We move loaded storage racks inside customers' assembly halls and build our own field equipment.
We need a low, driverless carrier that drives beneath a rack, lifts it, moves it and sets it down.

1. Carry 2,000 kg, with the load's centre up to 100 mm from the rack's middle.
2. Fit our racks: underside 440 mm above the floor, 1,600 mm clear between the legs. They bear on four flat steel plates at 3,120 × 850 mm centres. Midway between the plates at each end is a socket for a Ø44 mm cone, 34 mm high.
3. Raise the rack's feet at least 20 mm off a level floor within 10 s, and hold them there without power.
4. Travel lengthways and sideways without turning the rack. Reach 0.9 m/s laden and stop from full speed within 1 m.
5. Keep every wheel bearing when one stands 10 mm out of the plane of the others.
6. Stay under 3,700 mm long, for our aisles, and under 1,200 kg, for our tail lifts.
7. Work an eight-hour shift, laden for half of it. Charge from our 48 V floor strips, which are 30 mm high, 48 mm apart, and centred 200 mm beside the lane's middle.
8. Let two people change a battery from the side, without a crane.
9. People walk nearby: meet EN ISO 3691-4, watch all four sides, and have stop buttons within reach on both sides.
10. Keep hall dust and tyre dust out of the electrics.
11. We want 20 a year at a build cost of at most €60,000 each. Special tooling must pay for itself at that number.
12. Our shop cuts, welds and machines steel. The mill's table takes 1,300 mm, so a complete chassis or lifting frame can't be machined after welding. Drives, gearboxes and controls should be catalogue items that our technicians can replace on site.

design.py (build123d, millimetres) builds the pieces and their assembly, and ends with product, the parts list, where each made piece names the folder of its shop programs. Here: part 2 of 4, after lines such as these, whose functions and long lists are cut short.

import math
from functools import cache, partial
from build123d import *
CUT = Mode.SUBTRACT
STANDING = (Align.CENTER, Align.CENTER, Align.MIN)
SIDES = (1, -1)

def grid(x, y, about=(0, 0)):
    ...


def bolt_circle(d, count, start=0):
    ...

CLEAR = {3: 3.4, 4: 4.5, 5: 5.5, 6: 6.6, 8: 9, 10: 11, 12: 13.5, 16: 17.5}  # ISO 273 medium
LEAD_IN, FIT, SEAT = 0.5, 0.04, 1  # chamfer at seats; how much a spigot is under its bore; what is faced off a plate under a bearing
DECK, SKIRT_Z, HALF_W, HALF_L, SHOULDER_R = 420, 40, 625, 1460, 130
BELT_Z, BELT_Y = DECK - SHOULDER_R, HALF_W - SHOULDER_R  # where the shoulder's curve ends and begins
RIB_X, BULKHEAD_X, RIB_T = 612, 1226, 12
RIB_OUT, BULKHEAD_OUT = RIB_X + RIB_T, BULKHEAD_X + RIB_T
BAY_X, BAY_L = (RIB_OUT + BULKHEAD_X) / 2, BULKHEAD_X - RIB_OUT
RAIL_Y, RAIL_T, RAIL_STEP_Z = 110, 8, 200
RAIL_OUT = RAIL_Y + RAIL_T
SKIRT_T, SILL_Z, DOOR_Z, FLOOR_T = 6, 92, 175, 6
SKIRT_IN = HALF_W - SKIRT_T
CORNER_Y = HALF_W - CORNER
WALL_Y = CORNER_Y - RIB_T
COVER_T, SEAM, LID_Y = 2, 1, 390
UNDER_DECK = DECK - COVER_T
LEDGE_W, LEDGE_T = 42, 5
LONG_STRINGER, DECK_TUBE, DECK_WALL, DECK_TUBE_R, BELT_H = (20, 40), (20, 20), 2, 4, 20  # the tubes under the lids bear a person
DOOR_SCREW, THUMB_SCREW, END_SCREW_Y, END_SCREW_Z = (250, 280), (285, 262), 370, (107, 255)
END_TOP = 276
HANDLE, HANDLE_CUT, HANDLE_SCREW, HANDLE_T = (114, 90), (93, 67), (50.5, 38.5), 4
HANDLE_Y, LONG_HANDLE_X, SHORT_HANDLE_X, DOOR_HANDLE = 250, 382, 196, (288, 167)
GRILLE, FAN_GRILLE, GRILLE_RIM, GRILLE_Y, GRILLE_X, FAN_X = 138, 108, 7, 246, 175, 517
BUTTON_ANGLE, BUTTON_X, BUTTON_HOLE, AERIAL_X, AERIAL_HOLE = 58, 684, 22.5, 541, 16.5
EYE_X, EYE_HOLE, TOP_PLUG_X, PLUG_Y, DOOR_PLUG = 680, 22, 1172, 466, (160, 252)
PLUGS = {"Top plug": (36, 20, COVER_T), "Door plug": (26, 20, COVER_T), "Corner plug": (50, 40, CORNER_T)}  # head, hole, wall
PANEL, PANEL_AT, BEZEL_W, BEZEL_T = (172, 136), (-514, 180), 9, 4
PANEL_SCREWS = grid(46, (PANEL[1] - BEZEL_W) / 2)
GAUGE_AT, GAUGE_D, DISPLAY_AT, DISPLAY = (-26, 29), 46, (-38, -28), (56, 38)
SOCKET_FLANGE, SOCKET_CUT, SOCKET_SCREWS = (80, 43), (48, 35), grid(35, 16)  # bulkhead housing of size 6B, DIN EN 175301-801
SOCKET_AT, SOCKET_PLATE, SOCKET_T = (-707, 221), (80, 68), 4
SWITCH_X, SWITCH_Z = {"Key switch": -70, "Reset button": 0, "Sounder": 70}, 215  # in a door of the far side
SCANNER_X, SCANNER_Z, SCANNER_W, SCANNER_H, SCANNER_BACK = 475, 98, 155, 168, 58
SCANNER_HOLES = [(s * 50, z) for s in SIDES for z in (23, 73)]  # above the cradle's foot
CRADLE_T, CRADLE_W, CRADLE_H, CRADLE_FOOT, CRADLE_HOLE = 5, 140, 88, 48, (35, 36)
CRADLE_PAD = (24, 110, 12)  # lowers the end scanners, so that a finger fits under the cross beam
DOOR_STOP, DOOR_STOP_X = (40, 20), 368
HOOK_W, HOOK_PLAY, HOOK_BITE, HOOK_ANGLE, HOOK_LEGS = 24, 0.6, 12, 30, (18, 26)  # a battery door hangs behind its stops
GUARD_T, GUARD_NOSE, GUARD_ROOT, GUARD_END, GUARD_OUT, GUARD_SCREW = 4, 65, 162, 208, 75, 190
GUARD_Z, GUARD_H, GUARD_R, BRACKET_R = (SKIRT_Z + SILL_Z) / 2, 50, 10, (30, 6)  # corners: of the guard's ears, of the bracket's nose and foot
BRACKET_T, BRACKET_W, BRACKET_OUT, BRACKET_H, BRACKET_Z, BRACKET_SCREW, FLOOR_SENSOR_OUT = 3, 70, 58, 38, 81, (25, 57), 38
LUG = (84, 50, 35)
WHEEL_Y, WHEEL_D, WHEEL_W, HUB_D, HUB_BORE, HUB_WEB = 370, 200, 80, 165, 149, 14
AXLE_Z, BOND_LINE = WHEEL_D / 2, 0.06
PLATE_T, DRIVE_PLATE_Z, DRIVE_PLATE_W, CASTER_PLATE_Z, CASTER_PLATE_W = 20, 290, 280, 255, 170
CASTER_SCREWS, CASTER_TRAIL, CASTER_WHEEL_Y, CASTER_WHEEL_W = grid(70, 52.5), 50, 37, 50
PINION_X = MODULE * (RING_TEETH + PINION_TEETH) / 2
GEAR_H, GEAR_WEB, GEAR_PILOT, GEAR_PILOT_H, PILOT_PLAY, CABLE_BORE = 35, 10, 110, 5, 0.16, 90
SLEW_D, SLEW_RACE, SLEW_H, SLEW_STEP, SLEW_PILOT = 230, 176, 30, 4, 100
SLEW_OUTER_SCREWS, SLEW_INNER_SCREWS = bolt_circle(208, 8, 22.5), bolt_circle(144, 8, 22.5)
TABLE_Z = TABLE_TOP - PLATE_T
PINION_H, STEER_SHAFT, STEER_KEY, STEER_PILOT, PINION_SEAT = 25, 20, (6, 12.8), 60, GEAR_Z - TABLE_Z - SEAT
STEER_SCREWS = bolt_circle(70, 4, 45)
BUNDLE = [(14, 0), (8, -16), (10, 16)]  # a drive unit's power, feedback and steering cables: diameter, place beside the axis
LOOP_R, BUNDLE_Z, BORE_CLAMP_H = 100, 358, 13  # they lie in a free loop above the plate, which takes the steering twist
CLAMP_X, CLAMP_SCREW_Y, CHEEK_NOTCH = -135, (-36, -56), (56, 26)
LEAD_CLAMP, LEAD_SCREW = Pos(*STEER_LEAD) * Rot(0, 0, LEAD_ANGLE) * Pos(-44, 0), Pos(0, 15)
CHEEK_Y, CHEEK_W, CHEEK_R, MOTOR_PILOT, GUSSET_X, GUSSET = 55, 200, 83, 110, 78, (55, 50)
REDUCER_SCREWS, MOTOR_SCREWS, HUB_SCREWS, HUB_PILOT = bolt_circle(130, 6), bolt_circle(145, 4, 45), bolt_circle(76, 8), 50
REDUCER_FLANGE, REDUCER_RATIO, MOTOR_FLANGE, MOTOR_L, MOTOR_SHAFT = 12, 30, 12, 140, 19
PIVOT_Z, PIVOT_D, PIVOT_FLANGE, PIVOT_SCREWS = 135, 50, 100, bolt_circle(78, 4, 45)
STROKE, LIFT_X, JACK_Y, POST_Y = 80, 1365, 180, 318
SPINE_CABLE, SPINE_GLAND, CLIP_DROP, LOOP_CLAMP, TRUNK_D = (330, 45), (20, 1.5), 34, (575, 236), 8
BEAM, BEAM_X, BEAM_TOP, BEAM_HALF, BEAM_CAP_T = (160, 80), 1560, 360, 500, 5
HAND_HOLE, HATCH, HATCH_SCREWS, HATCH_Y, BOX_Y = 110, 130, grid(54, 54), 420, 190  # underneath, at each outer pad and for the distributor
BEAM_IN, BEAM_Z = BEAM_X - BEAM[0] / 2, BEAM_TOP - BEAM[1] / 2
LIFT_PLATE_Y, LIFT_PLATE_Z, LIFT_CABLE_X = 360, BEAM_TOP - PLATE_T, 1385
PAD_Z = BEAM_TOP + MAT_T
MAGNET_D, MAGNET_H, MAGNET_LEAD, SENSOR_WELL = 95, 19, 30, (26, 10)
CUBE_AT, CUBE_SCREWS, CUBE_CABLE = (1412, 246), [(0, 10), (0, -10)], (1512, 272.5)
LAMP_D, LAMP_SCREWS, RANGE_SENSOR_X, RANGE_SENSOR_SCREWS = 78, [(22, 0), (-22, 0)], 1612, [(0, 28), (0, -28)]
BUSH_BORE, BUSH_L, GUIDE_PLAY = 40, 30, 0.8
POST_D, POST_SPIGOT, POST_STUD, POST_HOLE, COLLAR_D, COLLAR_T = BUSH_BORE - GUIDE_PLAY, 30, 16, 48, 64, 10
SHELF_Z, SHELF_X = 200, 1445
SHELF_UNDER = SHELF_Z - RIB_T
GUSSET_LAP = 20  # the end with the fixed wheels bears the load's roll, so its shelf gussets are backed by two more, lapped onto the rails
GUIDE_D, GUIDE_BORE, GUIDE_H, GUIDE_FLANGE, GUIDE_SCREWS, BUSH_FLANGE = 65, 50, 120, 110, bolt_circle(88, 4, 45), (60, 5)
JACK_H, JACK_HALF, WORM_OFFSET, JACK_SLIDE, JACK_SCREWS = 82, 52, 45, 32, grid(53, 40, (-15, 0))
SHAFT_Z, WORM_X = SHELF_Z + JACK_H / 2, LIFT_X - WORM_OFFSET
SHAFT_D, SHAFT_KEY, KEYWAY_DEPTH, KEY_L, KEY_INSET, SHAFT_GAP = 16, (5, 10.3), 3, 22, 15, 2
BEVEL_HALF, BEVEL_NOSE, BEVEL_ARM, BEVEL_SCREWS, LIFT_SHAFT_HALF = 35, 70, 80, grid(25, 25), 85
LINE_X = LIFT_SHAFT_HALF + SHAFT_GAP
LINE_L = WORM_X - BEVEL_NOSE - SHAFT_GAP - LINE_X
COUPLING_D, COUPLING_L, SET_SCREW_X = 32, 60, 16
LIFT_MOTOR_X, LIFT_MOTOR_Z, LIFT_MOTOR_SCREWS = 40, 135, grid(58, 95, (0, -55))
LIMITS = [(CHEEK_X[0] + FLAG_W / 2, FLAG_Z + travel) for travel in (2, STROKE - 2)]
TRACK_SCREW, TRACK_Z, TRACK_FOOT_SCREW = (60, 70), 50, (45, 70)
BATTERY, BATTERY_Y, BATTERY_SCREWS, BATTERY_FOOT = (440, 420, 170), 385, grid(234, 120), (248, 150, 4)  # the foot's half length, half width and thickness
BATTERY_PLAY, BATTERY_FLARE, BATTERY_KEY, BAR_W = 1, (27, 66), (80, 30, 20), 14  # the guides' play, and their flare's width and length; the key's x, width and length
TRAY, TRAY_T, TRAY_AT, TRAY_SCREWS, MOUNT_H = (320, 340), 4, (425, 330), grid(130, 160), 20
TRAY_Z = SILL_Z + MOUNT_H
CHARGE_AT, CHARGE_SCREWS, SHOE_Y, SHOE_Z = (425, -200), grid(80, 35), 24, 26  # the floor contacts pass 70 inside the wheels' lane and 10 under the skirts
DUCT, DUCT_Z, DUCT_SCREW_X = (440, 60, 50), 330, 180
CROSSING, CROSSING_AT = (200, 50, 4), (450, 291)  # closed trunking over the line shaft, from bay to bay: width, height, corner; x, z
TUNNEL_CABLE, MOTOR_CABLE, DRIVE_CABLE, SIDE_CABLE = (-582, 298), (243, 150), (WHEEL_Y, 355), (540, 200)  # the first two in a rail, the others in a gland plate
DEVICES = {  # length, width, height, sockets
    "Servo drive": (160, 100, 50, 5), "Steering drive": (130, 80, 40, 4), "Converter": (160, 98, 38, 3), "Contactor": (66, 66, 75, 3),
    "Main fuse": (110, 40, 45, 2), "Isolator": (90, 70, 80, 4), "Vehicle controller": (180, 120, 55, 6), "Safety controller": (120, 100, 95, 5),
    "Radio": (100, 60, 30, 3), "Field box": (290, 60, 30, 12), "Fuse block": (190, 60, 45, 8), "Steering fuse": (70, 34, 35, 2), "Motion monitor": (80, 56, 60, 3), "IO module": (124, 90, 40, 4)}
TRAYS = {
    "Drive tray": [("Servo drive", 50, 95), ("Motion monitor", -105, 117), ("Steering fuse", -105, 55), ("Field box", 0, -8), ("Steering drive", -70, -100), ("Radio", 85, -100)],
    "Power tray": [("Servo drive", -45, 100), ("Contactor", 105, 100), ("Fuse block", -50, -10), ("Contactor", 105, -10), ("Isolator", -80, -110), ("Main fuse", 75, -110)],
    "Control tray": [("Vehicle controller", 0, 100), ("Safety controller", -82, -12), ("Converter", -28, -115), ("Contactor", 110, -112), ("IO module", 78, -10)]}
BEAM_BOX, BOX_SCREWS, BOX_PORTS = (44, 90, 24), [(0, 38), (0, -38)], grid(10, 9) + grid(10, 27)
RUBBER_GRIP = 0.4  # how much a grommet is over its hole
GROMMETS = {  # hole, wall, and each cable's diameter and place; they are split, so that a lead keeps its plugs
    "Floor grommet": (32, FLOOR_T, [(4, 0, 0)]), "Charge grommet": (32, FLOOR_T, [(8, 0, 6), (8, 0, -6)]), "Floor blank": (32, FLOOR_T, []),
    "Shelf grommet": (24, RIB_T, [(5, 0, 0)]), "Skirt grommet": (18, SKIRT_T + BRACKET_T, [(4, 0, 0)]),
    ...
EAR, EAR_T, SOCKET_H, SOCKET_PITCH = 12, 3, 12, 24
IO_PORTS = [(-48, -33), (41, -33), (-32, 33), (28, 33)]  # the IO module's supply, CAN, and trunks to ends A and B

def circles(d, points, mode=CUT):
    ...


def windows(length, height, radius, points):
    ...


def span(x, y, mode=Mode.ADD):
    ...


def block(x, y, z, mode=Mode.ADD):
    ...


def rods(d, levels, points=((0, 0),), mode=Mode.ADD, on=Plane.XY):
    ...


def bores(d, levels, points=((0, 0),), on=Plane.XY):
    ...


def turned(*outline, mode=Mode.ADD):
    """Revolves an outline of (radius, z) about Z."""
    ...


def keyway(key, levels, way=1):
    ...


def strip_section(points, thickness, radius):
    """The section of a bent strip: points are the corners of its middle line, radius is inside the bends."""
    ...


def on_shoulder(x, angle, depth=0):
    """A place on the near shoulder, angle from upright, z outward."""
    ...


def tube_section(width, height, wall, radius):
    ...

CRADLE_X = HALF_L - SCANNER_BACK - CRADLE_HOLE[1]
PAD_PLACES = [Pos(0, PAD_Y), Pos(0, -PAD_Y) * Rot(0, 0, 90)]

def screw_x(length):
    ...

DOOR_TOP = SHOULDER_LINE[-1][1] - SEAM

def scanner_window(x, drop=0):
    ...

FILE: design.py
HOOK_STEP, HOOK_Z = LEDGE_T + HOOK_PLAY, SILL_Z + DOOR_STOP[1] - HOOK_BITE
HOOK_KNEE = HOOK_LEGS[0] + HOOK_STEP / math.tan(math.radians(HOOK_ANGLE))
HOOK_LINE = [(z, -depth - COVER_T / 2) for z, depth in ((HOOK_KNEE + HOOK_LEGS[1], 0), (HOOK_KNEE, 0), (HOOK_LEGS[0], HOOK_STEP), (0, HOOK_STEP))]


def make_door_hook():
    with BuildPart() as part:
        extrude(Plane.YZ * strip_section(HOOK_LINE, COVER_T, COVER_T), HOOK_W / 2, both=True)
    return part.part


def socket_holes(x=0, z=0):
    windows(*SOCKET_CUT, 3, [(x, z)])
    circles(CLEAR[4], [(x + u, z + v) for u, v in SOCKET_SCREWS])


def wheel_door(with_socket=False, with_switches=False):
    with BuildPart() as part:
        with BuildSketch():
            span((SEAM - BAY_L / 2, BAY_L / 2 - SEAM), (DOOR_Z + SEAM, DOOR_TOP))
            circles(CLEAR[5], [(s * DOOR_SCREW[0], DOOR_SCREW[1]) for s in SIDES])
            circles(PLUGS["Door plug"][1], [(s * DOOR_PLUG[0], DOOR_PLUG[1]) for s in SIDES])
            if with_socket:
                socket_holes(SOCKET_AT[0] + BAY_X, SOCKET_AT[1])
            if with_switches:
                circles(BUTTON_HOLE, [(x, SWITCH_Z) for x in SWITCH_X.values()])
        extrude(amount=COVER_T)
    return part.part


def make_wheel_door():
    return wheel_door()


def make_socket_door():
    return wheel_door(with_socket=True)


def make_switch_door():
    return wheel_door(with_switches=True)


def make_socket_plate():
    with BuildPart() as part:
        with BuildSketch():
            RectangleRounded(*SOCKET_PLATE, 4)
            socket_holes()
        extrude(amount=SOCKET_T)
    return part.part


def make_end_panel():
    with BuildPart() as part:
        with BuildSketch():
            span((SEAM - WALL_Y, WALL_Y - SEAM), (SILL_Z + SEAM, END_TOP))
            scanner_window(0, CRADLE_PAD[2])
            circles(CLEAR[5], [(s * END_SCREW_Y, z) for s in SIDES for z in END_SCREW_Z])
        extrude(amount=COVER_T)
    return part.part


def make_service_panel():
    with BuildPart() as part:
        with BuildSketch():
            RectangleRounded(*PANEL, 16)
            circles(CLEAR[4], PANEL_SCREWS)
            circles(GAUGE_D, [GAUGE_AT])
            windows(*DISPLAY, 1, [DISPLAY_AT])
        extrude(amount=COVER_T)
    return part.part


def make_panel_bezel():
    with BuildPart() as part:
        with BuildSketch():
            RectangleRounded(*PANEL, 16)
            windows(PANEL[0] - 2 * BEZEL_W, PANEL[1] - 2 * BEZEL_W, 16 - BEZEL_W, [(0, 0)])
            circles(CLEAR[4], PANEL_SCREWS)
        extrude(amount=BEZEL_T)
    return part.part


# Brackets and trays
GUARD_LINE = [(s * x, -y) for s in SIDES for x, y in [(GUARD_END, GUARD_T / 2), (GUARD_ROOT, GUARD_T / 2), (GUARD_NOSE, GUARD_OUT - GUARD_T / 2)][::s]]


def make_sensor_guard():
    with BuildPart() as part:
        extrude(strip_section(GUARD_LINE, GUARD_T, GUARD_T), GUARD_H / 2, both=True)
        corners = part.edges().filter_by(Axis.Y).group_by(Axis.X)
        fillet(corners[0] + corners[-1], GUARD_R)
        bores(CLEAR[8], (0, GUARD_T), [(s * GUARD_SCREW, 0) for s in SIDES], Plane.XZ)
    return part.part


SHAFT_GUARD_W, SHAFT_GUARD_X = 2 * RAIL_Y - 4, BEVEL_HALF + 3
SHAFT_GUARD_LINE = [(BULKHEAD_OUT + 2 - WORM_X, JACK_H + COVER_T / 2), (SHAFT_GUARD_X, JACK_H + COVER_T / 2), (SHAFT_GUARD_X, 4)]


def make_shaft_guard():  # covers the couplings that the raised lift frame lays open
    with BuildPart() as part:
        extrude(Plane.XZ * strip_section(SHAFT_GUARD_LINE, COVER_T, COVER_T), SHAFT_GUARD_W / 2, both=True)
        bores(CLEAR[8], (JACK_H, JACK_H + COVER_T), BEVEL_SCREWS[2:])
    return part.part


def angle_line(foot, height, thickness):
    return [(foot, thickness / 2), (thickness / 2, thickness / 2), (thickness / 2, height)]


ANGLES = {  # foot, height, thickness, width; holes in the foot (d, x, y); holes in the upright (d, y, z)
    "Scanner cradle": (CRADLE_FOOT, CRADLE_H, CRADLE_T, CRADLE_W, [(CLEAR[6], CRADLE_HOLE[1], s * CRADLE_HOLE[0]) for s in SIDES], [(CLEAR[6], *p) for p in SCANNER_HOLES]),
    "Sensor bracket": (BRACKET_OUT, BRACKET_H, BRACKET_T, BRACKET_W, [(18.5, FLOOR_SENSOR_OUT, 0)],
                       [(d, y, BRACKET_Z - BRACKET_SCREW[1]) for d, y in ((CLEAR[5], BRACKET_SCREW[0]), (CLEAR[5], -BRACKET_SCREW[0]), (GROMMETS["Skirt grommet"][0], 0))]),
    "Track bracket": (62, 32, BRACKET_T, 170, [(CLEAR[5], TRACK_FOOT_SCREW[0], s * TRACK_FOOT_SCREW[1]) for s in SIDES] + [(16, TRACK_FOOT_SCREW[0], 0)],
                      [(CLEAR[6], s * TRACK_SCREW[0], TRACK_SCREW[1] - TRACK_Z) for s in SIDES])}


def angle_bracket(name, corners=None):
    """An angle bracket with its heel on the Y axis: the foot lies along +X, the upright along +Z."""
    foot, height, thickness, width, foot_holes, upright_holes = ANGLES[name]
    with BuildPart() as part:
        extrude(Plane.XZ * strip_section(angle_line(foot, height, thickness), thickness, thickness), width / 2, both=True)
        if corners:
            fillet(part.edges().filter_by(Axis.Z).group_by(Axis.X)[-1], corners[0])
            fillet(part.edges().filter_by(Axis.X).group_by(Axis.Z)[-1], corners[1])
        for d, x, y in foot_holes:
            bores(d, (0, thickness), [(x, y)])
        for d, y, z in upright_holes:
            bores(d, (0, thickness), [(y, z)], Plane.YZ)
    return part.part


def make_scanner_cradle():
    return angle_bracket("Scanner cradle")


def make_sensor_bracket():
    return angle_bracket("Sensor bracket", BRACKET_R)


def make_track_bracket():
    return angle_bracket("Track bracket")


def ear_holes(device):
    length, width = DEVICES[device][:2]
    return [(s * (length + EAR) / 2, s * (width / 2 - 12)) for s in SIDES]


def tray(name):
    with BuildPart() as part:
        with BuildSketch():
            RectangleRounded(*TRAY, 6)
            circles(CLEAR[6], TRAY_SCREWS)
            circles(4, [(x + u, y + v) for device, x, y in TRAYS[name] for u, v in ear_holes(device)])
        extrude(amount=TRAY_T)
    return part.part


def make_drive_tray():
    return tray("Drive tray")


def make_power_tray():
    return tray("Power tray")


def make_control_tray():
    return tray("Control tray")


# Bought parts, to their catalogue outsides
HEADS = {"ISO4762": {3: (5.5, 3, 2.5), 4: (7, 4, 3), 5: (8.5, 5, 4), 6: (10, 6, 5), 8: (13, 8, 6), 10: (16, 10, 8), 12: (18, 12, 10), 16: (24, 16, 14)},
         "ISO7380": {4: (7.6, 2.2, 2.5), 5: (9.5, 2.75, 3), 6: (10.5, 3.3, 4), 8: (14, 4.4, 5)},
         "ISO10642": {6: (13.44, 3.72, 4), 8: (17.92, 4.96, 5)}, "ISO4026": {6: (6, 3, 3)}}  # diameter, height, key
SCREWS = {
    "Pivot screw": ("ISO4762", 8, 20), "Inner ring screw": ("ISO4762", 10, 35), "Outer ring screw": ("ISO4762", 10, 50), "Reducer screw": ("ISO4762", 8, 25),
    "Motor screw": ("ISO4762", 8, 25), "Hub screw": ("ISO4762", 8, 25), "Gearmotor screw": ("ISO4762", 6, 30), "Pinion screw": ("ISO7380", 6, 16),
    "Stop post screw": ("ISO4762", 10, 35), "Buffer screw": ("ISO4762", 10, 35), "Clamp screw": ("ISO4762", 6, 20), "Loop screw": ("ISO4762", 5, 16),
    "Lead clamp screw": ("ISO4762", 5, 30), "Gland screw": ("ISO7380", 5, 10), "Shaft guard screw": ("ISO7380", 8, 12),
    "Caster screw": ("ISO4762", 12, 50), "Lift motor screw": ("ISO4762", 10, 30), "Jack screw": ("ISO4762", 10, 30),
    "Bevel screw": ("ISO4762", 8, 25), "Line set screw": ("ISO4026", 6, 8), "Cross set screw": ("ISO4026", 6, 12), "Guide screw": ("ISO4762", 8, 25),
    "Collar screw": ("ISO4762", 12, 25), "Jack head bolt": ("ISO4762", 16, 40), "Pad screw": ("ISO10642", 8, 40), "Magnet screw": ("ISO10642", 6, 16),
    "Centre pad screw": ("ISO4762", 8, 30), "Cone screw": ("ISO4762", 8, 45), "Hood screw": ("ISO7380", 5, 10), "Cube screw": ("ISO4762", 5, 30),
    "Lamp screw": ("ISO7380", 4, 10), "Range sensor screw": ("ISO4762", 5, 30), "Hatch screw": ("ISO7380", 5, 10), "Box screw": ("ISO7380", 5, 10), "Battery screw": ("ISO4762", 6, 12),
    "Tray screw": ("ISO4762", 6, 12), "Device screw": ("ISO4762", 4, 8), "Duct screw": ("ISO7380", 5, 10),
    "Charge screw": ("ISO4762", 6, 16), "Scanner screw": ("ISO4762", 6, 12), "Cradle screw": ("ISO4762", 6, 12),
    "Track bracket screw": ("ISO4762", 6, 12), "Track sensor screw": ("ISO4762", 5, 12), "Guard screw": ("ISO7380", 8, 20), "Bracket screw": ("ISO7380", 5, 10),
    "Handle screw": ("ISO7380", 4, 12), "Cover screw": ("ISO7380", 5, 8), "Panel screw": ("ISO7380", 4, 16), "Socket screw": ("ISO7380", 4, 16)}
LOCK_NUTS = {"Handle nut": 4, "Panel nut": 4, "Socket nut": 4, "Guard nut": 8, "Caster nut": 12}


def hexagon(across, levels, mode=Mode.ADD):
    with BuildSketch(Plane.XY.offset(min(levels))) as outline:
        RegularPolygon(across / 2, 6, major_radius=False)
    extrude(outline.sketch, abs(levels[1] - levels[0]), mode=mode)


@cache
def make_screw(standard, size, length):
    d, h, key = HEADS[standard][size]
    r = size / 2
    head = {"ISO4762": [(r, 0), (d / 2, 0), (d / 2, 0.9 * h), (d / 2 - 0.1 * h, h), (0, h)],
            "ISO7380": [(r, 0), (d / 2, 0), (d / 2, 0.15 * h), (0.42 * d, 0.55 * h), (0.23 * d, h), (0, h)],
            "ISO10642": [(r, -h), (d / 2, 0), (0, 0)], "ISO4026": [(r, 0), (0, 0)]}[standard]
    with BuildPart() as part:
        turned((0, -length), (0.8 * r, -length), (r, 0.2 * r - length), *head)
        hexagon(key, (head[-1][1] - 0.55 * h, head[-1][1]), CUT)
    return part.part


def ring(outside, inside, *levels):
    with BuildPart() as part:
        rods(outside, levels)
        bores(inside, levels)
    return part.part


def flanged_bush(bore, outside, length, flange):
    with BuildPart() as part:
        turned((bore / 2, -flange[1]), (flange[0] / 2, -flange[1]), (flange[0] / 2, 0), (outside / 2, 0), (outside / 2, length), (bore / 2, length))
    return part.part


def make_thin_nut(size, across, height):
    with BuildPart() as part:
        hexagon(across, (0, height))
        bores(size, (0, height))
    return part.part


def make_lock_nut(size):
    across, body, height = {4: (7, 3.2, 5), 8: (13, 6.8, 9.2), 12: (18, 10.8, 14.4)}[size]  # ISO 10511
    with BuildPart() as part:
        hexagon(across, (0, body))
        turned((0, body), (0.47 * across, body), (0.4 * across, height), (0, height))
        bores(size, (0, height))
    return part.part


def race(gap):
    r, middle = SLEW_RACE / 2 + gap, (SLEW_H + SLEW_STEP) / 2
    return [(r, middle - 5), (r + 5, middle), (r, middle + 5)]


def make_slewing_inner():
    with BuildPart() as part:
        turned((CABLE_BORE / 2, -4), (SLEW_PILOT / 2, -4), (SLEW_PILOT / 2, 0), (SLEW_RACE / 2, 0), *race(0), (SLEW_RACE / 2, SLEW_H), (CABLE_BORE / 2, SLEW_H))
        with Locations(*[(x, y, SLEW_H) for x, y in SLEW_INNER_SCREWS]):
            CounterBoreHole(CLEAR[10] / 2, 9, 11)
    return part.part


def make_slewing_outer():
    bore, top = SLEW_RACE / 2 + 0.05, SLEW_H + SLEW_STEP
    with BuildPart() as part:
        turned((bore, SLEW_STEP), *race(0.05), (bore, top), (SLEW_D / 2, top), (SLEW_D / 2, SLEW_STEP))
        bores(10, (0, top), SLEW_OUTER_SCREWS)
    return part.part


HUB_FACE, MOTOR_FACE = HUB_WEB - WHEEL_W / 2, CHEEK_Y + PLATE_T


def make_hub_reducer():
    with BuildPart() as part:
        rods(MOTOR_PILOT, (-9, CHEEK_Y + 12))
        rods(146, (CHEEK_Y - REDUCER_FLANGE, CHEEK_Y))
        bores(70.1, (-9, 21))
        bores(36.1, (21, MOTOR_FACE))
        bores(CLEAR[8], (0, CHEEK_Y), REDUCER_SCREWS)
    return part.part


def make_reducer_output():
    with BuildPart() as part:
        rods(HUB_PILOT, (HUB_FACE - 10, HUB_FACE))
        rods(96, (HUB_FACE, -9.1))
        rods(70, (-9.1, 20.9))
        bores(20.2, (-0.1, 20.9))
        bores(8, (HUB_FACE, HUB_FACE + 14), HUB_SCREWS)
    return part.part


def make_reducer_input():
    with BuildPart() as part:
        rods(36, (21, 66))
        rods(20, (0, 21))  # sun wheel
        bores(MOTOR_SHAFT, (36, 66))
        keyway((6, 12.3), (36, 66))
    return part.part


MOTOR_SOCKETS, MOTOR_SOCKET_Z = [(BUNDLE[0][1], 195), (BUNDLE[1][1], 165)], 66  # power; brake and encoder


def make_traction_motor():
    with BuildPart() as part:
        with BuildSketch(Plane.XY.offset(MOTOR_FACE)) as flange:
            Rectangle(130, 130)
            chamfer(flange.vertices(), 7)
            circles(CLEAR[8], MOTOR_SCREWS)
        extrude(amount=MOTOR_FLANGE)
        rods(MOTOR_PILOT, (MOTOR_FACE - 4, MOTOR_FACE))
        rods(124, (MOTOR_FACE + MOTOR_FLANGE, MOTOR_FACE + MOTOR_L))
        rods(90, (MOTOR_FACE + MOTOR_L, MOTOR_FACE + MOTOR_L + 14))
        rods(22, (50, MOTOR_SOCKET_Z), MOTOR_SOCKETS, on=Plane.XZ)
        rods(8, (40, 85), [(0, MOTOR_FACE + MOTOR_L + 8)], on=Plane.XZ)  # the brake's hand release, behind the wheel door
        bores(MOTOR_SHAFT + 0.1, (MOTOR_FACE - 4, MOTOR_FACE + 60.1))
    return part.part


def make_traction_shaft():
    with BuildPart() as part:
        rods(MOTOR_SHAFT, (36, MOTOR_FACE + 60))
        block((0, 12), (-3, 3), (40, 64))
    return part.part


def make_tyre():
    r, half = WHEEL_D / 2, WHEEL_W / 2
    with BuildPart() as part:
        turned((HUB_D / 2, -half), (r - 5, -half), (r, 4 - half), (r, half - 4), (r - 5, half), (HUB_D / 2, half))
    return part.part


STEER_SOCKET = (-150, 42)  # below the flange, beside the axis


def make_steering_gearmotor():
    with BuildPart() as part:
        rods(STEER_PILOT, (0, 4))
        rods(80, (-75, 0))
        with BuildSketch(Plane.XY.offset(-75)) as motor:
            Rectangle(60, 60)
            chamfer(motor.vertices(), 6)
        extrude(amount=-110)
        rods(18, (-STEER_SOCKET[1], 0), [(0, STEER_SOCKET[0])], on=Plane.XZ)
        bores(25.1, (-30.1, 4))
        bores(6, (-14, 0), STEER_SCREWS)
    return part.part


def make_steering_shaft():
    seat = PINION_SEAT
    with BuildPart() as part:
        rods(25, (-30, seat))
        rods(STEER_SHAFT, (seat, seat + PINION_H - 0.5))
        block((0, STEER_KEY[1] - 0.3), (-STEER_KEY[0] / 2, STEER_KEY[0] / 2), (seat + 2, seat + PINION_H - 2))
        bores(6, (seat + PINION_H - 18, seat + PINION_H))
    return part.part


def make_tray_mount():
    with BuildPart() as part:
        rods(25, (0, MOUNT_H))
        rods(6, (-8, 0))
        bores(6, (MOUNT_H - 10, MOUNT_H))
    return part.part


def make_unit_clamp():
    level = BUNDLE_Z - DRIVE_PLATE_Z - PLATE_T
    with BuildPart() as part:
        block((-10, 10), (-65, 27), (0, 8))
        block((-10, 10), (-27, 27), (8, level + 14))
        for d, x in BUNDLE:
            bores(d, (-10, 10), [(-x, level)], Plane.YZ)
        bores(CLEAR[6], (0, 8), [(0, y) for y in CLAMP_SCREW_Y])
    return part.part


def make_bore_clamp():  # keeps the cables off the tyre
    with BuildPart() as part:
        rods(CABLE_BORE + RUBBER_GRIP, (-BORE_CLAMP_H, 0))
        rods(CABLE_BORE + 10, (0, 2))
        for d, x in BUNDLE:
            bores(d, (-BORE_CLAMP_H, 2), [(x, 0)])
    return part.part


UNDER_TABLE = TABLE_Z - CHEEK_NOTCH[1] / 2


def make_lead_clamp():
    with BuildPart() as part:
        block((-8, 8), (-9, 23), (-22, 0))
        bores(BUNDLE[2][0], (-8, 8), [(0, UNDER_TABLE - TABLE_Z)], Plane.YZ)
        bores(5, (-14, 0), [tuple(LEAD_SCREW.position)[:2]])
    return part.part


def make_cheek_bush():
    width, depth = CHEEK_NOTCH
    with BuildPart() as part:
        for lip, levels in ((0, (0, PLATE_T)), (1.5, (-2, 0)), (1.5, (PLATE_T, PLATE_T + 2))):
            with BuildSketch(Plane.XY.offset(levels[0])):
                RectangleRounded(width + 2 * lip, 2 * (depth + lip), 10 + lip)
                span((-width, width), (0, width), CUT)
            extrude(amount=levels[1] - levels[0])
        for d, x in BUNDLE[:2]:
            bores(d, (-2, PLATE_T + 2), [(x, -depth / 2)])
    return part.part


def make_proximity_sensor():
    with BuildPart() as part:
        rods(12, (-40, 0))
        rods(10, (-52, -40))
    return part.part


CASTER_RACE_Z = CASTER_PLATE_Z - 34


def make_caster_top():
    with BuildPart() as part:
        with BuildSketch(Plane.XY.offset(CASTER_PLATE_Z)):
            RectangleRounded(175, 140, 12)
            circles(CLEAR[12], CASTER_SCREWS)
        extrude(amount=-12)
        rods(125, (CASTER_RACE_Z + 0.1, CASTER_PLATE_Z - 12))
        bores(60.1, (CASTER_RACE_Z, CASTER_PLATE_Z - 13.9))
    return part.part


def make_caster_fork():
    inside, crown = CASTER_WHEEL_Y + CASTER_WHEEL_W / 2 + 0.5, CASTER_RACE_Z - 12
    with BuildPart() as part:
        block((-70, 62), (-inside, inside), (crown, CASTER_RACE_Z))
        rods(60, (CASTER_RACE_Z, CASTER_PLATE_Z - 14))
        with BuildSketch(Plane.XZ.offset(inside), Plane.XZ.offset(-inside - 10)):
            Polygon((-70, CASTER_RACE_Z), (-CASTER_TRAIL - 30, AXLE_Z - 10), (-CASTER_TRAIL - 12, AXLE_Z - 30), (-CASTER_TRAIL + 20, AXLE_Z - 26), (62, crown), (62, CASTER_RACE_Z), align=None)
        extrude(amount=10)
        for d, half in ((25, inside), (40, CASTER_WHEEL_Y - CASTER_WHEEL_W / 2 - 0.1), (25, inside + 18)):
            rods(d, (-half, half), [(-CASTER_TRAIL, AXLE_Z)], on=Plane.XZ)
    return part.part


def make_caster_wheel():
    r, half = HUB_D / 2, CASTER_WHEEL_W / 2
    side = [(12.55, half), (36, half), (40, 6), (r - 12, 6), (r - 8, half), (r, half)]
    with BuildPart() as part:
        turned(*side, *[(a, -b) for a, b in side[::-1]])
    return part.part


def make_caster_tread():
    r, half = WHEEL_D / 2, CASTER_WHEEL_W / 2
    with BuildPart() as part:
        turned((HUB_D / 2, -half), (r - 4, -half), (r, 3 - half), (r, half - 3), (r - 4, half), (HUB_D / 2, half))
    return part.part


def keyed_shaft(start, end, *keys):
    """Ø16 along X, with its parallel keys underneath."""
    with BuildPart() as part:
        rods(SHAFT_D, (start, end), on=Plane.YZ)
        for x in keys:
            block((x - KEY_L / 2, x + KEY_L / 2), (-SHAFT_KEY[0] / 2, SHAFT_KEY[0] / 2), (0.3 - SHAFT_KEY[1], 0))
    return part.part


def make_shaft_key():
    with BuildPart() as part:
        with BuildSketch():
            SlotOverall(KEY_L, SHAFT_KEY[0])
        extrude(amount=SHAFT_KEY[0])
    return part.part


WORM_L, JACK_TOP = JACK_Y - BEVEL_ARM - 2 * SHAFT_GAP, LIFT_PLATE_Z - SHELF_Z
SPINDLE_TOP, HEAD_THREAD = JACK_TOP - 25, 22


def make_guide_buffer():
    r, bore, height = BUSH_FLANGE[0] / 2, BUSH_BORE / 2 + 1, JACK_TOP - GUIDE_H - BUSH_FLANGE[1]
    with BuildPart() as part:
        turned((bore, 0), (r, 0), (r, height), (bore + 1, height), (bore + 1, height - 5), (POST_D / 2, height - 2), (POST_D / 2, height - 3), (bore, height - 7))
    return part.part


def make_jack_housing():
    with BuildPart() as part:
        block((-80, 50), (-JACK_HALF, JACK_HALF), (0, JACK_H))
        rods(60, (JACK_H, JACK_H + 14))
        rods(42, (-105, 0))
        bores(30.2, (-100, JACK_H + 14))
        bores(61.1, (24.9, 57.1))
        for d, half in ((SHAFT_D + 0.1, JACK_HALF), (28.1, 25.1)):
            bores(d, (-half, half), [(-WORM_OFFSET, JACK_H / 2)], Plane.XZ)
        bores(10, (0, 22), JACK_SCREWS)
    return part.part


def make_jack_worm():
    with BuildPart() as part:
        add(keyed_shaft(-WORM_L, JACK_HALF - 6, KEY_INSET - WORM_L))
        rods(28, (-25, 25), on=Plane.YZ)
    return part.part


def make_worm_cap():
    with BuildPart() as part:
        rods(40, (JACK_HALF, JACK_HALF + 3), on=Plane.YZ)
        rods(SHAFT_D + 0.15, (JACK_HALF - 4, JACK_HALF), on=Plane.YZ)
    return part.part


def make_jack_spindle():
    with BuildPart() as part:
        rods(30, (-95, SPINDLE_TOP))
        rods(38, (SPINDLE_TOP - 8, SPINDLE_TOP))
    return part.part


def make_jack_head():
    with BuildPart() as part:
        rods(56, (SPINDLE_TOP - 13, JACK_TOP))
        bores(33, (SPINDLE_TOP - 13, SPINDLE_TOP))
        bores(41, (SPINDLE_TOP - 8.1, SPINDLE_TOP))
        bores(16, (JACK_TOP - HEAD_THREAD, JACK_TOP))
    return part.part


def make_bevel_box():
    with BuildPart() as part:
        block((-BEVEL_HALF, BEVEL_HALF), (-BEVEL_HALF, BEVEL_HALF), (0, JACK_H))
        bores(SHAFT_D + 0.1, (-BEVEL_HALF, BEVEL_HALF), [(0, JACK_H / 2)], Plane.XZ)
        bores(SHAFT_D + 0.1, (-BEVEL_HALF, -8.4), [(0, JACK_H / 2)], Plane.YZ)
        for levels in ((0, 16), (JACK_H - 16, JACK_H)):
            bores(8, levels, BEVEL_SCREWS)
    return part.part


JAW_D = 40


def make_jaw_coupling():
    end = COUPLING_L / 2
    with BuildPart() as part:
        rods(JAW_D, (-end, end))
        bores(SHAFT_D, (-end, end))
        keyway(SHAFT_KEY, (-end, end))
        bores(6, (-JAW_D / 2, 0), [(0, s * SET_SCREW_X) for s in SIDES], Plane.YZ)
    return part.part


LIFT_MOTOR_END, LIFT_MOTOR_HALF = 270, 65


def make_lift_gearmotor():
    with BuildPart() as part:
        with BuildSketch(Plane.YZ.offset(-LIFT_MOTOR_X)):
            with Locations((0, SHAFT_Z - 55)):
                RectangleRounded(150, 230, 18)
        extrude(amount=2 * LIFT_MOTOR_X)
        with BuildSketch(Plane.YZ.offset(LIFT_MOTOR_X)) as motor:
            with Locations((0, LIFT_MOTOR_Z + 4)):
                Rectangle(2 * LIFT_MOTOR_HALF, 2 * LIFT_MOTOR_HALF)
            chamfer(motor.vertices(), 14)
        extrude(amount=LIFT_MOTOR_END - LIFT_MOTOR_X)
        for d, x, z in GROMMETS["Motor grommet"][2]:
            rods(d + 4, (LIFT_MOTOR_HALF, LIFT_MOTOR_HALF + SOCKET_H), [(MOTOR_CABLE[0] + x, MOTOR_CABLE[1] + z)], on=Plane.XZ)
        bores(SHAFT_D + 0.1, (-LIFT_MOTOR_X, LIFT_MOTOR_X), [(0, SHAFT_Z)], Plane.YZ)
        bores(10, (-LIFT_MOTOR_X, 22 - LIFT_MOTOR_X), [(y, SHAFT_Z + z) for y, z in LIFT_MOTOR_SCREWS], Plane.YZ)
    return part.part


COIL = (MAGNET_D - 5, 40, 7, MAGNET_H)  # outside, inside, from, to


def make_magnet():
    with BuildPart() as part:
        rods(MAGNET_D, (0, MAGNET_H))
        rods(8, (-6, 0), [(MAGNET_LEAD, 0)])
        add(ring(*COIL), mode=CUT)
        bores(6, (0, 13))
    return part.part


def make_lamp_base():
    with BuildPart() as part:
        turned((3, -7), (5.8, -7), (5.8, 0), (LAMP_D / 2, 0), (LAMP_D / 2, 16), (36, 16), (36, 24), (33, 24), (33, 4), (3, 4))
        bores(CLEAR[4], (0, 4), LAMP_SCREWS)
    return part.part


LENS_R, LENS_TOP, LENS_T, LENS_RINGS = 90, 42, 3, range(5, 30, 4)  # the face's curve, its height and wall, and the radii of the rings inside it


def make_lamp_lens():
    face = lambda r, depth=0: (r, LENS_TOP - depth - LENS_R + math.sqrt(LENS_R ** 2 - r * r))
    with BuildPart() as part:
        with BuildSketch(Plane.XZ):
            with BuildLine():
                Line(face(0), face(0, LENS_T))
                TangentArc(face(0, LENS_T), face(32, LENS_T), tangent=(1, 0))
                Polyline(face(32, LENS_T), (36, 25), (36, 16), (42, 16), (42, 24), (39.5, 26), (36, 34), (34, 34), face(34))
                TangentArc(face(0), face(34), tangent=(1, 0))
            make_face()
            circles(2, [face(r, LENS_T) for r in LENS_RINGS])
        revolve(axis=Axis.Z)
    return part.part


def make_cube_sensor():
    with BuildPart() as part:
        block((-20, 20), (-20, 20), (0, 40))
        chamfer(part.edges(), 2.5)
        bores(5, (0, 13), CUBE_SCREWS)
    return part.part


def make_cube_plug():
    with BuildPart() as part:
        block((-17, 17), (20, 33), (3, 37))
        rods(12, (17, 48), [(26.5, 30)], on=Plane.YZ)
    return part.part


def make_range_sensor():
    with BuildPart() as part:
        with BuildSketch():
            with Locations((8, 0)):
                RectangleRounded(52, 76, 5)
            circles(CLEAR[5], RANGE_SENSOR_SCREWS)
        extrude(amount=-24)
        bores(12, (32, 34), [(s * 12, -12) for s in SIDES], Plane.YZ)
    return part.part


def make_loop_clamp():
    with BuildPart() as part:
        block((-8, 8), (-16, 16), (-CLIP_DROP - 12, 0))
        bores(TRUNK_D, (-8, 8), [(0, -CLIP_DROP)], Plane.YZ)
        bores(5, (-10, 0))
    return part.part


def make_spine_gland():
    with BuildPart() as part:
        rods(SPINE_GLAND[0], (-8, 0))
        hexagon(24, (0, 6))
        turned((0, 6), (11.5, 6), (11.5, 19), (8, 25), (0, 25))
        bores(TRUNK_D, (-8, 25))
    return part.part


def make_beam_box():
    width, length, height = BEAM_BOX
    with BuildPart() as part:
        block((-width / 2, width / 2), (-length / 2, length / 2), (0, height))
        fillet(part.edges().filter_by(Axis.Z), 6)
        rods(12, (length / 2, length / 2 + 6), [(0, height - 8)], on=Plane.XZ)
        rods(8, (height, height + SOCKET_H), BOX_PORTS)
        bores(5, (0, 12), BOX_SCREWS)
    return part.part


SCANNER_AXIS, SCANNER_LIP, SCANNER_HEAD, SCANNER_SOCKET_Z = -78, 14, 102, 135
SCANNER_DISPLAY, SCANNER_GLASS = Pos(0, -137, 140) * Rot(35, 0, 0), (48, 24)
SCANNER_TAPS = [(x, SILL_Z + z - SCANNER_Z) for x, z in SCANNER_HOLES]


SCANNER_BAND, SCANNER_LEDS = 70, [(x, y) for x in (-13, 0, 13) for y in (20, 30)]  # the raised middle of the brow; lights above the display


def make_scanner():
    half, face = SCANNER_W / 2, -SCANNER_BACK - 4
    with BuildPart() as part:
        block((-half, half), (SCANNER_AXIS, 0), (0, SCANNER_H))
        rods(SCANNER_W, (0, SCANNER_H), [(0, SCANNER_AXIS)])
        block((-half, half), (face, -2 * SCANNER_W), (SCANNER_LIP, SCANNER_HEAD), CUT)
        for start, width, drop in ((-half, SCANNER_W, 0), (-half, half - SCANNER_BAND / 2, 1), (SCANNER_BAND / 2, half, 1)):
            with BuildSketch(Plane.YZ.offset(start)):
                with BuildLine():
                    brow = TangentArc((face, SCANNER_H - drop), (SCANNER_AXIS - half - 2, SCANNER_HEAD + 22 - drop), tangent=(-1, -0.05))
                    Polyline(brow @ 1, (SCANNER_AXIS - half - 2, SCANNER_H + 1), (face, SCANNER_H + 1), brow @ 0)
                make_face()
            extrude(amount=width, mode=CUT)
        with Locations(SCANNER_DISPLAY * Pos(0, 0, -2)):
            Box(*SCANNER_GLASS, 10, align=STANDING, mode=CUT)
        bores(6, (-4, 10), SCANNER_LEDS, Plane(SCANNER_DISPLAY))
        rods(16, (-SOCKET_H, 0), [(0, SCANNER_SOCKET_Z)], on=Plane.XZ)
        bores(6, (0, 11), SCANNER_TAPS, Plane.XZ)
    return part.part


def make_scanner_window():
    with BuildPart() as part:
        turned((0, SCANNER_LIP), (72, SCANNER_LIP), (72, 28), (58, 38), (58, 44), (73, 84), (76, 88), (76, SCANNER_HEAD), (0, SCANNER_HEAD))
        block((-SCANNER_W, SCANNER_W), (-SCANNER_BACK - 4 - SCANNER_AXIS, SCANNER_W), (0, SCANNER_H), CUT)
    return part.part


def make_scanner_display():
    with BuildPart() as part:
        Box(*SCANNER_GLASS, 4)
    return part.part


def make_track_sensor():
    with BuildPart() as part:
        block((-17, 17), (-83, 83), (-25, 0))
        rods(12, (0, SOCKET_H))
        bores(5, (-12, 0), [(0, s * TRACK_FOOT_SCREW[1]) for s in SIDES])
    return part.part


def make_floor_sensor():
    with BuildPart() as part:
        rods(18, (-42, 0))
        hexagon(24, (0, 10))
    return part.part


BATTERY_POLES, POLE_Z = (-50, 0, 50), 150  # plus, CAN, minus

def make_battery():
    length, width, height = BATTERY
    with BuildPart() as part:
        block((-length / 2, length / 2), (-width / 2, width / 2), (0, height))
        fillet(part.edges().filter_by(Axis.Y).group_by(Axis.Z)[-1], 5)
        with BuildSketch() as foot:
            Rectangle(2 * BATTERY_FOOT[0], 2 * BATTERY_FOOT[1])
            chamfer(foot.vertices(), 15)
            circles(6 + 2 * BATTERY_PLAY, BATTERY_SCREWS)
        extrude(amount=BATTERY_FOOT[2])
        x, key, depth = BATTERY_KEY
        block((x - key / 2 - 3, x + key / 2 + 3), (width / 2 - depth - 3, width / 2), (0, RAIL_T + 2), CUT)
        rods(22, (length / 2, length / 2 + SOCKET_H), [(y, POLE_Z) for y in BATTERY_POLES], on=Plane.YZ)
        for s in SIDES:
            block((s * 80, s * 180), (-width / 2, 22 - width / 2), (95, 125), CUT)
    return part.part


def socket_x(device, k):
    return (k - (DEVICES[device][3] - 1) / 2) * SOCKET_PITCH


def make_device(device):
    length, width, height, sockets = DEVICES[device]
    with BuildPart() as part:
        block((-length / 2, length / 2), (-width / 2, width / 2), (0, height))
        fillet(part.edges().filter_by(Axis.Z), min(width / 3, 20) if device == "Contactor" else 3)
        block((-length / 2 - EAR, length / 2 + EAR), (4 - width / 2, width / 2 - 4), (0, EAR_T))
        rods(16, (height, height + SOCKET_H), IO_PORTS if device == "IO module" else [(socket_x(device, k), 0) for k in range(sockets)])
        if length > 125 and width > 60:
            for y in range(16, width // 2 - 4, 8):
                for s in SIDES:
                    block((-length / 2, length / 2), (s * y, s * (y + 4)), (height - 10, height), CUT)
        if device == "Isolator":  # its knob faces the door
            rods(48, (width / 2, width / 2 + 8), [(0, height / 2)], on=Plane.XZ)
            block((-5, 5), (-width / 2 - 8, -width / 2 - 24), (height / 2 - 24, height / 2 + 24))
        bores(CLEAR[4], (0, EAR_T), ear_holes(device))
    return part.part


def make_duct():
    length, height, depth = DUCT
    with BuildPart() as part:
        block((-length / 2, length / 2), (-height / 2, height / 2), (0, depth))
        block((-length / 2, length / 2), (2 - height / 2, height / 2 - 2), (2, depth - 2), CUT)
        block((-length / 2, length / 2), (12 - height / 2, height / 2 - 12), (2, depth), CUT)
        with Locations((0, 0, depth / 2 + 2)):
            with GridLocations(40, 0, 10, 1):
                Box(8, height, depth - 18, mode=CUT)
        bores(CLEAR[5], (0, 2), [(s * DUCT_SCREW_X, 0) for s in SIDES])
    return part.part


def make_crossing():
    with BuildPart() as part:
        extrude(Plane.XZ * tube_section(*CROSSING[:2], 2, CROSSING[2]), RAIL_OUT + 8, both=True)
    return part.part


SHOE_DROP, SHOE_T = SILL_Z - FLOOR_T - SHOE_Z, 8


def make_charge_block():
    with BuildPart() as part:
        block((-92, 92), (-47, 47), (-8, 0))
        block((-68, 68), (-47, 47), (SHOE_T - SHOE_DROP, -8))
        bores(CLEAR[6], (-8, 0), CHARGE_SCREWS)
    return part.part


def make_charge_shoe():
    with BuildPart() as part:
        block((-55, 55), (-12, 12), (-SHOE_DROP, SHOE_T - SHOE_DROP))
        chamfer(part.edges().filter_by(Axis.Y).group_by(Axis.Z)[0], 6)
    return part.part


def make_handle():
    w, h = HANDLE_CUT[0] / 2 - 0.5, HANDLE_CUT[1] / 2 - 0.5
    with BuildPart() as part:
        with BuildSketch():
            RectangleRounded(*HANDLE, 4)
            circles(CLEAR[4], grid(*HANDLE_SCREW))
        extrude(amount=HANDLE_T)
        with BuildSketch():
            RectangleRounded(2 * w, 2 * h, 6)
        extrude(amount=-16)
        block((3 - w, w - 3), (3 - h, h - 3), (-13, HANDLE_T), CUT)
        with BuildSketch(Plane.XY.offset(-13)):  # the folded bail
            span((7 - w, w - 7), (7 - h, h - 5))
            span((17 - w, w - 17), (7 - h, h - 20), CUT)
        extrude(amount=14)
    return part.part


def snap_collar(length, width, wall):
    """A thin frame that passes a cut-out and catches behind its wall."""
    x, y = length / 2 - 0.2, width / 2 - 0.2
    block((2 - x, x - 2), (-y, y), (-wall - 10, 0))
    block((-x, x), (2 - y, y - 2), (-wall - 10, 0))
    with BuildSketch(Plane.YZ) as barbs:
        Polygon((-y - 0.7, -wall), (-y, -wall - 4), (y, -wall - 4), (y + 0.7, -wall), align=None)
    extrude(barbs.sketch, length / 4, both=True)
    block((3.5 - x, x - 3.5), (1.5 - y, y - 1.5), (-wall - 10, 0), CUT)


def make_grille(size, fan):
    cut = size - 2 * GRILLE_RIM
    with BuildPart() as part:
        with BuildSketch():
            RectangleRounded(size, size, 3)
        extrude(amount=6)
        chamfer(part.edges().group_by(Axis.Z)[-1], 2)
        snap_collar(cut, cut, COVER_T)
        with GridLocations(8, 0, (cut - 10) // 8, 1):
            Box(4.5, cut - 10, 6, align=STANDING, mode=CUT)
        if fan:
            block((2.2 - cut / 2, cut / 2 - 2.2), (1 - cut / 2, cut / 2 - 1), (-37, -12))
            bores(cut - 10, (-37, -12))
            rods(34, (-37, -14))
            for turn in (0, 60, 120):
                with Locations(Pos(0, 0, -25) * Rot(0, 0, turn)):
                    Box(cut - 6, 14, 2)
    return part.part


def snap_sleeve(hole, wall, depth):
    r = hole / 2 - 0.1
    return [(r - 1.4, 0), (r - 1.4, -depth), (r - 0.3, -depth), (r + 0.5, -wall - 1), (r + 0.5, -wall), (r, -wall), (r, 0)]


def make_plug(name):
    head, hole, wall = PLUGS[name]
    with BuildPart() as part:
        turned((0, 0), *snap_sleeve(hole, wall, wall + 6), (head / 2, 0), (head / 2, 1), (head / 2 - 3, 2.5), (0, 3))
    return part.part


def make_eye_plug():
    with BuildPart() as part:
        turned((0, -30), (9, -30), (10, -29), (10, 0), (25, 0), (25, 4), (23, 5), (0, 5))
        hexagon(8, (-3, 5), CUT)
    return part.part


def make_grommet(name):
    hole, wall, cables = GROMMETS[name]
    r = (hole + RUBBER_GRIP) / 2
    with BuildPart() as part:
        turned((0, -1.5), (r + 0.5, -1.5), (r + 1, 0), (r, 0), (r, wall), (r + 2.5, wall), (r + 2, wall + 2), (0, wall + 2))
        for d, x, y in cables:
            bores(d, (-1.5, wall + 2), [(x, y)])
    return part.part


def make_battery_gauge():
    r = GAUGE_D / 2
    with BuildPart() as part:
        turned((0, 0), *snap_sleeve(GAUGE_D, COVER_T, 28), (r + 4, 0), (r + 4, 3), (r + 2, 5), (r - 1, 5), (r - 2, 3), (0, 3))
        rods(GAUGE_D - 8, (-28, 0))
    return part.part


def make_display():
    x, y = DISPLAY[0] / 2, DISPLAY[1] / 2
    with BuildPart() as part:
        block((-x - 3, x + 3), (-y - 3, y + 3), (0, 4))
        snap_collar(*DISPLAY, COVER_T)
        block((6 - x, x - 6), (5 - y, y - 5), (-24, 0))
        block((4 - x, x - 4), (5 - y, y - 5), (3, 4), CUT)
    return part.part


def make_socket():
    with BuildPart() as part:
        with BuildSketch():
            RectangleRounded(*SOCKET_FLANGE, 4)
            circles(CLEAR[4], SOCKET_SCREWS)
        extrude(amount=SOCKET_T)
        with BuildSketch(Plane.XY.offset(-20)):
            RectangleRounded(SOCKET_CUT[0] - 2, SOCKET_CUT[1] - 2, 3)
        extrude(amount=20)
        with BuildSketch():
            RectangleRounded(56, SOCKET_FLANGE[1], 5)
        extrude(amount=29)
    return part.part


def make_socket_lid():
    with BuildPart() as part:
        block((-30, 30), (-22, 22), (29, 47))
        chamfer(part.edges().group_by(Axis.Z)[-1], 6)
        block((-30, 30), (22, 26), (18, 40))  # the hinge
        for s in SIDES:  # the locking lever
            block((s * 28, s * 31), (-6, 8), (12, 41))
            block((s * 28, s * 31), (-20, 0), (33, 57))
        rods(10, (-30, 30), [(-13, 51)], on=Plane.YZ)
    return part.part


def make_control(name):  # for a 22.5 hole, IEC 60947-5-1
    with BuildPart() as part:
        turned((0, -16), (11, -16), (11, 0), (15, 0), (15, 9), (13, 11), (0, 11))
        if name == "Key switch":
            block((-1, 1), (-10, 10), (11, 30))
        elif name == "Reset button":
            rods(22, (11, 14))
        else:
            bores(3, (6, 11), bolt_circle(14, 6))
    return part.part


def make_stop_button():
    with BuildPart() as part:
        turned((0, -16), (11, -16), (11, 1.5), (15, 1.5), (15, 12), (10, 12), (10, 17), (20, 18), (20, 26), (16, 31), (0, 33))
    return part.part


def under_shoulder(d):
    """How far below the shoulder's skin a nut of that diameter seats."""
    return round(SHOULDER_R - math.sqrt((SHOULDER_R - COVER_T) ** 2 - d * d / 4), 2)


def make_contact_block():
    with BuildPart() as part:
        rods(30, (-14, 0))
        block((-15, 15), (-20, 20), (-48, -14))
        bores(22, (-15, 0))
    return part.part


def make_aerial():
    with BuildPart() as part:
        turned((0, -16), (8, -16), (8, 0), (23, 0), (23, 3), (7, 13), (5, 26), (3, 28), (0, 28))
    return part.part


def make_thumb_screw():
    with BuildPart() as part:
        turned((0, -10), (3, -10), (3, 0), (6, 0), (6, 6), (10, 6), (10, 13), (9, 14), (0, 14))
    return part.part


# Where the copies stand. The vehicle repeats itself by half a turn: side or end A comes first, then B.
HALVES = [Location(), Rot(0, 0, 180)]
FLIP = Rot(180, 0, 0)
WASHER_T = 1.6


def both(*places):
    return [half * place for half in HALVES for place in places]


def within(frames, *places):
    return [frame * place for frame in frames for place in places]


def spots(points, z=0, turn=Location()):
    return [Pos(x, y, z) * turn for x, y in points]


def across(x):
    return Location(Plane.YZ.offset(x))


def along(y, x=0):
    return Pos(x, 0, 0) * Location(Plane.XZ.offset(-y))


def heel(origin, foot, upright):
    return Location(Plane(origin, foot, upright))


UNITS = both(Pos(BAY_X, WHEEL_Y))
AXLES = within(UNITS, Location(Plane((0, 0, AXLE_Z), (1, 0, 0), (0, 1, 0))))
STEER_MOTORS = within(UNITS, Pos(PINION_X, 0, TABLE_Z + SEAT))
CASTERS = [Pos(s * BAY_X, -s * WHEEL_Y) for s in SIDES]
CASTER_WHEELS = within(CASTERS, *[Pos(-CASTER_TRAIL, s * CASTER_WHEEL_Y, AXLE_Z) * Rot(-90, 0, 0) for s in SIDES])
PIVOT_ENDS = [Pos(-BAY_X, 0, PIVOT_Z) * half * across(-BAY_L / 2) for half in HALVES]  # on the faces of bulkhead and rib, z into the bay
JACKS = both(*spots([(LIFT_X, s * JACK_Y) for s in SIDES], SHELF_Z))
WORMS = [jack * Pos(-WORM_OFFSET, 0, JACK_H / 2) * Rot(0, 0, s * 90) for jack, s in zip(JACKS, SIDES * 2)]
POSTS = both(*spots([(LIFT_X, s * POST_Y) for s in SIDES]))
BEVELS = both(Pos(WORM_X, 0, SHELF_Z))
LINE_SHAFTS = both(Pos(LINE_X, 0, SHAFT_Z) * FLIP)
LINE_COUPLINGS = both(*[heel((x, 0, SHAFT_Z), (0, 0, -1), (1, 0, 0)) for x in (LINE_X - SHAFT_GAP / 2, LINE_X + LINE_L + SHAFT_GAP / 2)])
CROSS_COUPLINGS = both(*[heel((WORM_X, s * (BEVEL_ARM + SHAFT_GAP), SHAFT_Z), (0, 0, -1), (0, s, 0)) for s in SIDES])
SET_SCREWS, JAW_SCREWS = ([Pos(-d / 2, 0, s * SET_SCREW_X) * Rot(0, -90, 0) for s in SIDES] for d in (COUPLING_D, JAW_D))
BEAM_TOPS = both(Pos(BEAM_X, 0, PAD_Z))
PADS = within(BEAM_TOPS, *PAD_PLACES)
LAMPS = both(*[Pos(BEAM_X, 0, BEAM_Z) * half * along(-BEAM_HALF - BEAM_CAP_T) for half in HALVES])
BEAM_BOXES, HATCHES = (both(*spots([(BEAM_X, y) for y in places], BEAM_TOP - BEAM[1])) for places in ([BOX_Y], [HATCH_Y, -HATCH_Y]))
CUBES = both(Pos(*CUBE_AT, BEAM_TOP))
RANGE_SENSORS = both(Pos(RANGE_SENSOR_X, 0, BEAM_TOP - BEAM[1]))
SCANNERS = both(Pos(SCANNER_X, SCANNER_BACK - HALF_W, SCANNER_Z), Pos(HALF_L - SCANNER_BACK, 0, SCANNER_Z - CRADLE_PAD[2]) * Rot(0, 0, 90))  # far and end scanners
CRADLES = both(heel((SCANNER_X, SCANNER_BACK - HALF_W, SILL_Z), (0, 1, 0), (0, 0, 1)), heel((HALF_L - SCANNER_BACK, 0, SHELF_UNDER - CRADLE_PAD[2]), (-1, 0, 0), (0, 0, -1)))
LIMIT_SENSORS = within([along(-RAIL_Y)], *spots(LIMITS, 0, FLIP))
TRACK_BRACKETS = both(Pos(BULKHEAD_OUT, 0, TRACK_Z))
SENSOR_BRACKET = heel((0, -HALF_W, BRACKET_Z), (0, -1, 0), (0, 0, -1))
BATTERIES = both(Pos(0, -BATTERY_Y, SILL_Z))
TRAY_PLACES = {"Power tray": [Pos(TRAY_AT[0], -TRAY_AT[1], TRAY_Z)], "Control tray": [HALVES[1] * Pos(TRAY_AT[0], -TRAY_AT[1], TRAY_Z)], "Drive tray": both(Pos(*TRAY_AT, TRAY_Z))}
ALL_TRAYS = [place for places in TRAY_PLACES.values() for place in places]
FITTED = [(device, place * Pos(x, y, TRAY_T)) for name, places in TRAY_PLACES.items() for place in places for device, x, y in TRAYS[name]]
DUCTS = both(along(-RAIL_OUT) * Pos(0, DUCT_Z))
LOOP_CLAMPS = both(heel((LOOP_CLAMP[0], RAIL_Y, LOOP_CLAMP[1]), (0, 0, 1), (0, 1, 0)))
RAILS, FLOORS = both(along(-RAIL_Y)), both(Pos(0, 0, SILL_Z - FLOOR_T))
TURN_OVER = Rot(0, 180, 0)
RIB_FACES = both(across(RIB_X) * TURN_OVER)  # z into the electrics bay
UNIT_CLAMPS = within(UNITS, Pos(CLAMP_X, 0, DRIVE_PLATE_Z + PLATE_T))
CHARGER = FLOORS[1] * Pos(*CHARGE_AT)
BAYS = [(0, 2 * RIB_X), (BAY_X, BAY_L), (-BAY_X, BAY_L)]
LEDGE_X = [x + dx for x, length in BAYS for dx in screw_x(length)]
SKIN, END_SKIN = along(-HALF_W), across(HALF_L)  # the outside of the near side and of end A, z outward
DOOR_SEAT = along(COVER_T - HALF_W)
PANEL_PLACE, SOCKET_PLACE = SKIN * Pos(*PANEL_AT), SKIN * Pos(*SOCKET_AT, SOCKET_T)
CONTROLS = {name: [HALVES[1] * SKIN * Pos(BAY_X + x, SWITCH_Z)] for name, x in SWITCH_X.items()}
LID_HANDLES = both(*spots([(x + s * dx, -HANDLE_Y) for x, dx in ((0, LONG_HANDLE_X), (BAY_X, SHORT_HANDLE_X), (-BAY_X, SHORT_HANDLE_X)) for s in SIDES], DECK))
HANDLES = LID_HANDLES + both(*[SKIN * Pos(s * DOOR_HANDLE[0], DOOR_HANDLE[1]) for s in SIDES])
BUTTONS = both(*[on_shoulder(s * BUTTON_X, BUTTON_ANGLE).location for s in SIDES])
AERIALS = both(*[on_shoulder(s * AERIAL_X, BUTTON_ANGLE).location for s in SIDES])
CORNERS = [Pos(BULKHEAD_OUT, CORNER_Y), Pos(BULKHEAD_OUT, -CORNER_Y) * Rot(0, 0, -90)]


def angle_screws(name, foot):
    _, _, t, _, foot_holes, upright_holes = ANGLES[name]
    return [Pos(x, y, t) for d, x, y in foot_holes if d < 9] if foot else [Pos(t, y, z) * Rot(0, 90, 0) for d, y, z in upright_holes if d < 9]


PLACES = {
    "Rib": both(across(RIB_X)),
    "Rail": RAILS,
    "Bulkhead": both(across(BULKHEAD_X)),
    "Motor plate": [across(-LIFT_MOTOR_X - RIB_T) * Pos(0, SHAFT_Z)],
    "Bay floor": FLOORS,
    "Battery guide": within(BATTERIES, *[side * Pos(BATTERY_FOOT[0] + BATTERY_PLAY, BATTERY_FOOT[1]) for side in (Location(), Pos(0, 0, RAIL_T) * TURN_OVER)]),
    "Battery stop": within(BATTERIES, Pos(0, BATTERY[1] / 2)),
    "Near skirt": [along(-SKIRT_IN)],
    "Far skirt": [HALVES[1] * along(-SKIRT_IN)],
    "Fixed drive plate": [UNITS[0] * Pos(0, 0, DRIVE_PLATE_Z)],
    "Fixed caster plate": [CASTERS[0] * Pos(0, 0, CASTER_PLATE_Z)],
    "Jack shelf": both(Pos(0, 0, SHELF_UNDER)),
    "Shelf gusset": both(*[along(y, BULKHEAD_OUT) * Pos(0, SHELF_UNDER) for y in (RAIL_OUT, -RAIL_Y)])
    + [along(y, BULKHEAD_X) * Pos(0, RAIL_STEP_Z + GUSSET_LAP) * TURN_OVER for y in (RAIL_OUT, -RAIL_OUT - RAIL_T)],
    "Upper gusset": both(*[along(y, BULKHEAD_OUT) * Pos(0, SHELF_Z) for y in (RAIL_OUT, -RAIL_Y)]),
    "Cradle pad": both(Pos(CRADLE_X, 0, SHELF_UNDER - CRADLE_PAD[2])),
    "Door stop": both(*spots([(s * DOOR_STOP_X, COVER_T - HALF_W) for s in SIDES], SILL_Z)),
    "Corner wall": both(*[along(y, BULKHEAD_OUT) for y in (CORNER_Y, -WALL_Y)]),
    "End skirt": both(across(HALF_L - SKIRT_T)),
    "End ledge": both(*[across(HALF_L - COVER_T - LEDGE_T) * Pos(s * END_SCREW_Y, 0) for s in SIDES]),
    "Left corner wrap": both(CORNERS[0] * Pos(0, 0, SKIRT_Z)),
    "Right corner wrap": both(CORNERS[1] * Pos(0, 0, SKIRT_Z)),
    "Corner cap": both(*within(CORNERS, Pos(0, 0, BELT_Z))),
    "Lifting lug": both(*spots([(RIB_OUT, s * PLUG_Y) for s in SIDES], UNDER_DECK - LUG[2])),
    "Cover ledge": both(*[Pos(x, 0) for x in LEDGE_X]),
    "Long stringer": both(Pos(0, -LID_Y, UNDER_DECK - LONG_STRINGER[1] / 2)),
    "Short stringer": both(*[Pos(s * BAY_X, -LID_Y, UNDER_DECK - DECK_TUBE[1] / 2) for s in SIDES]),
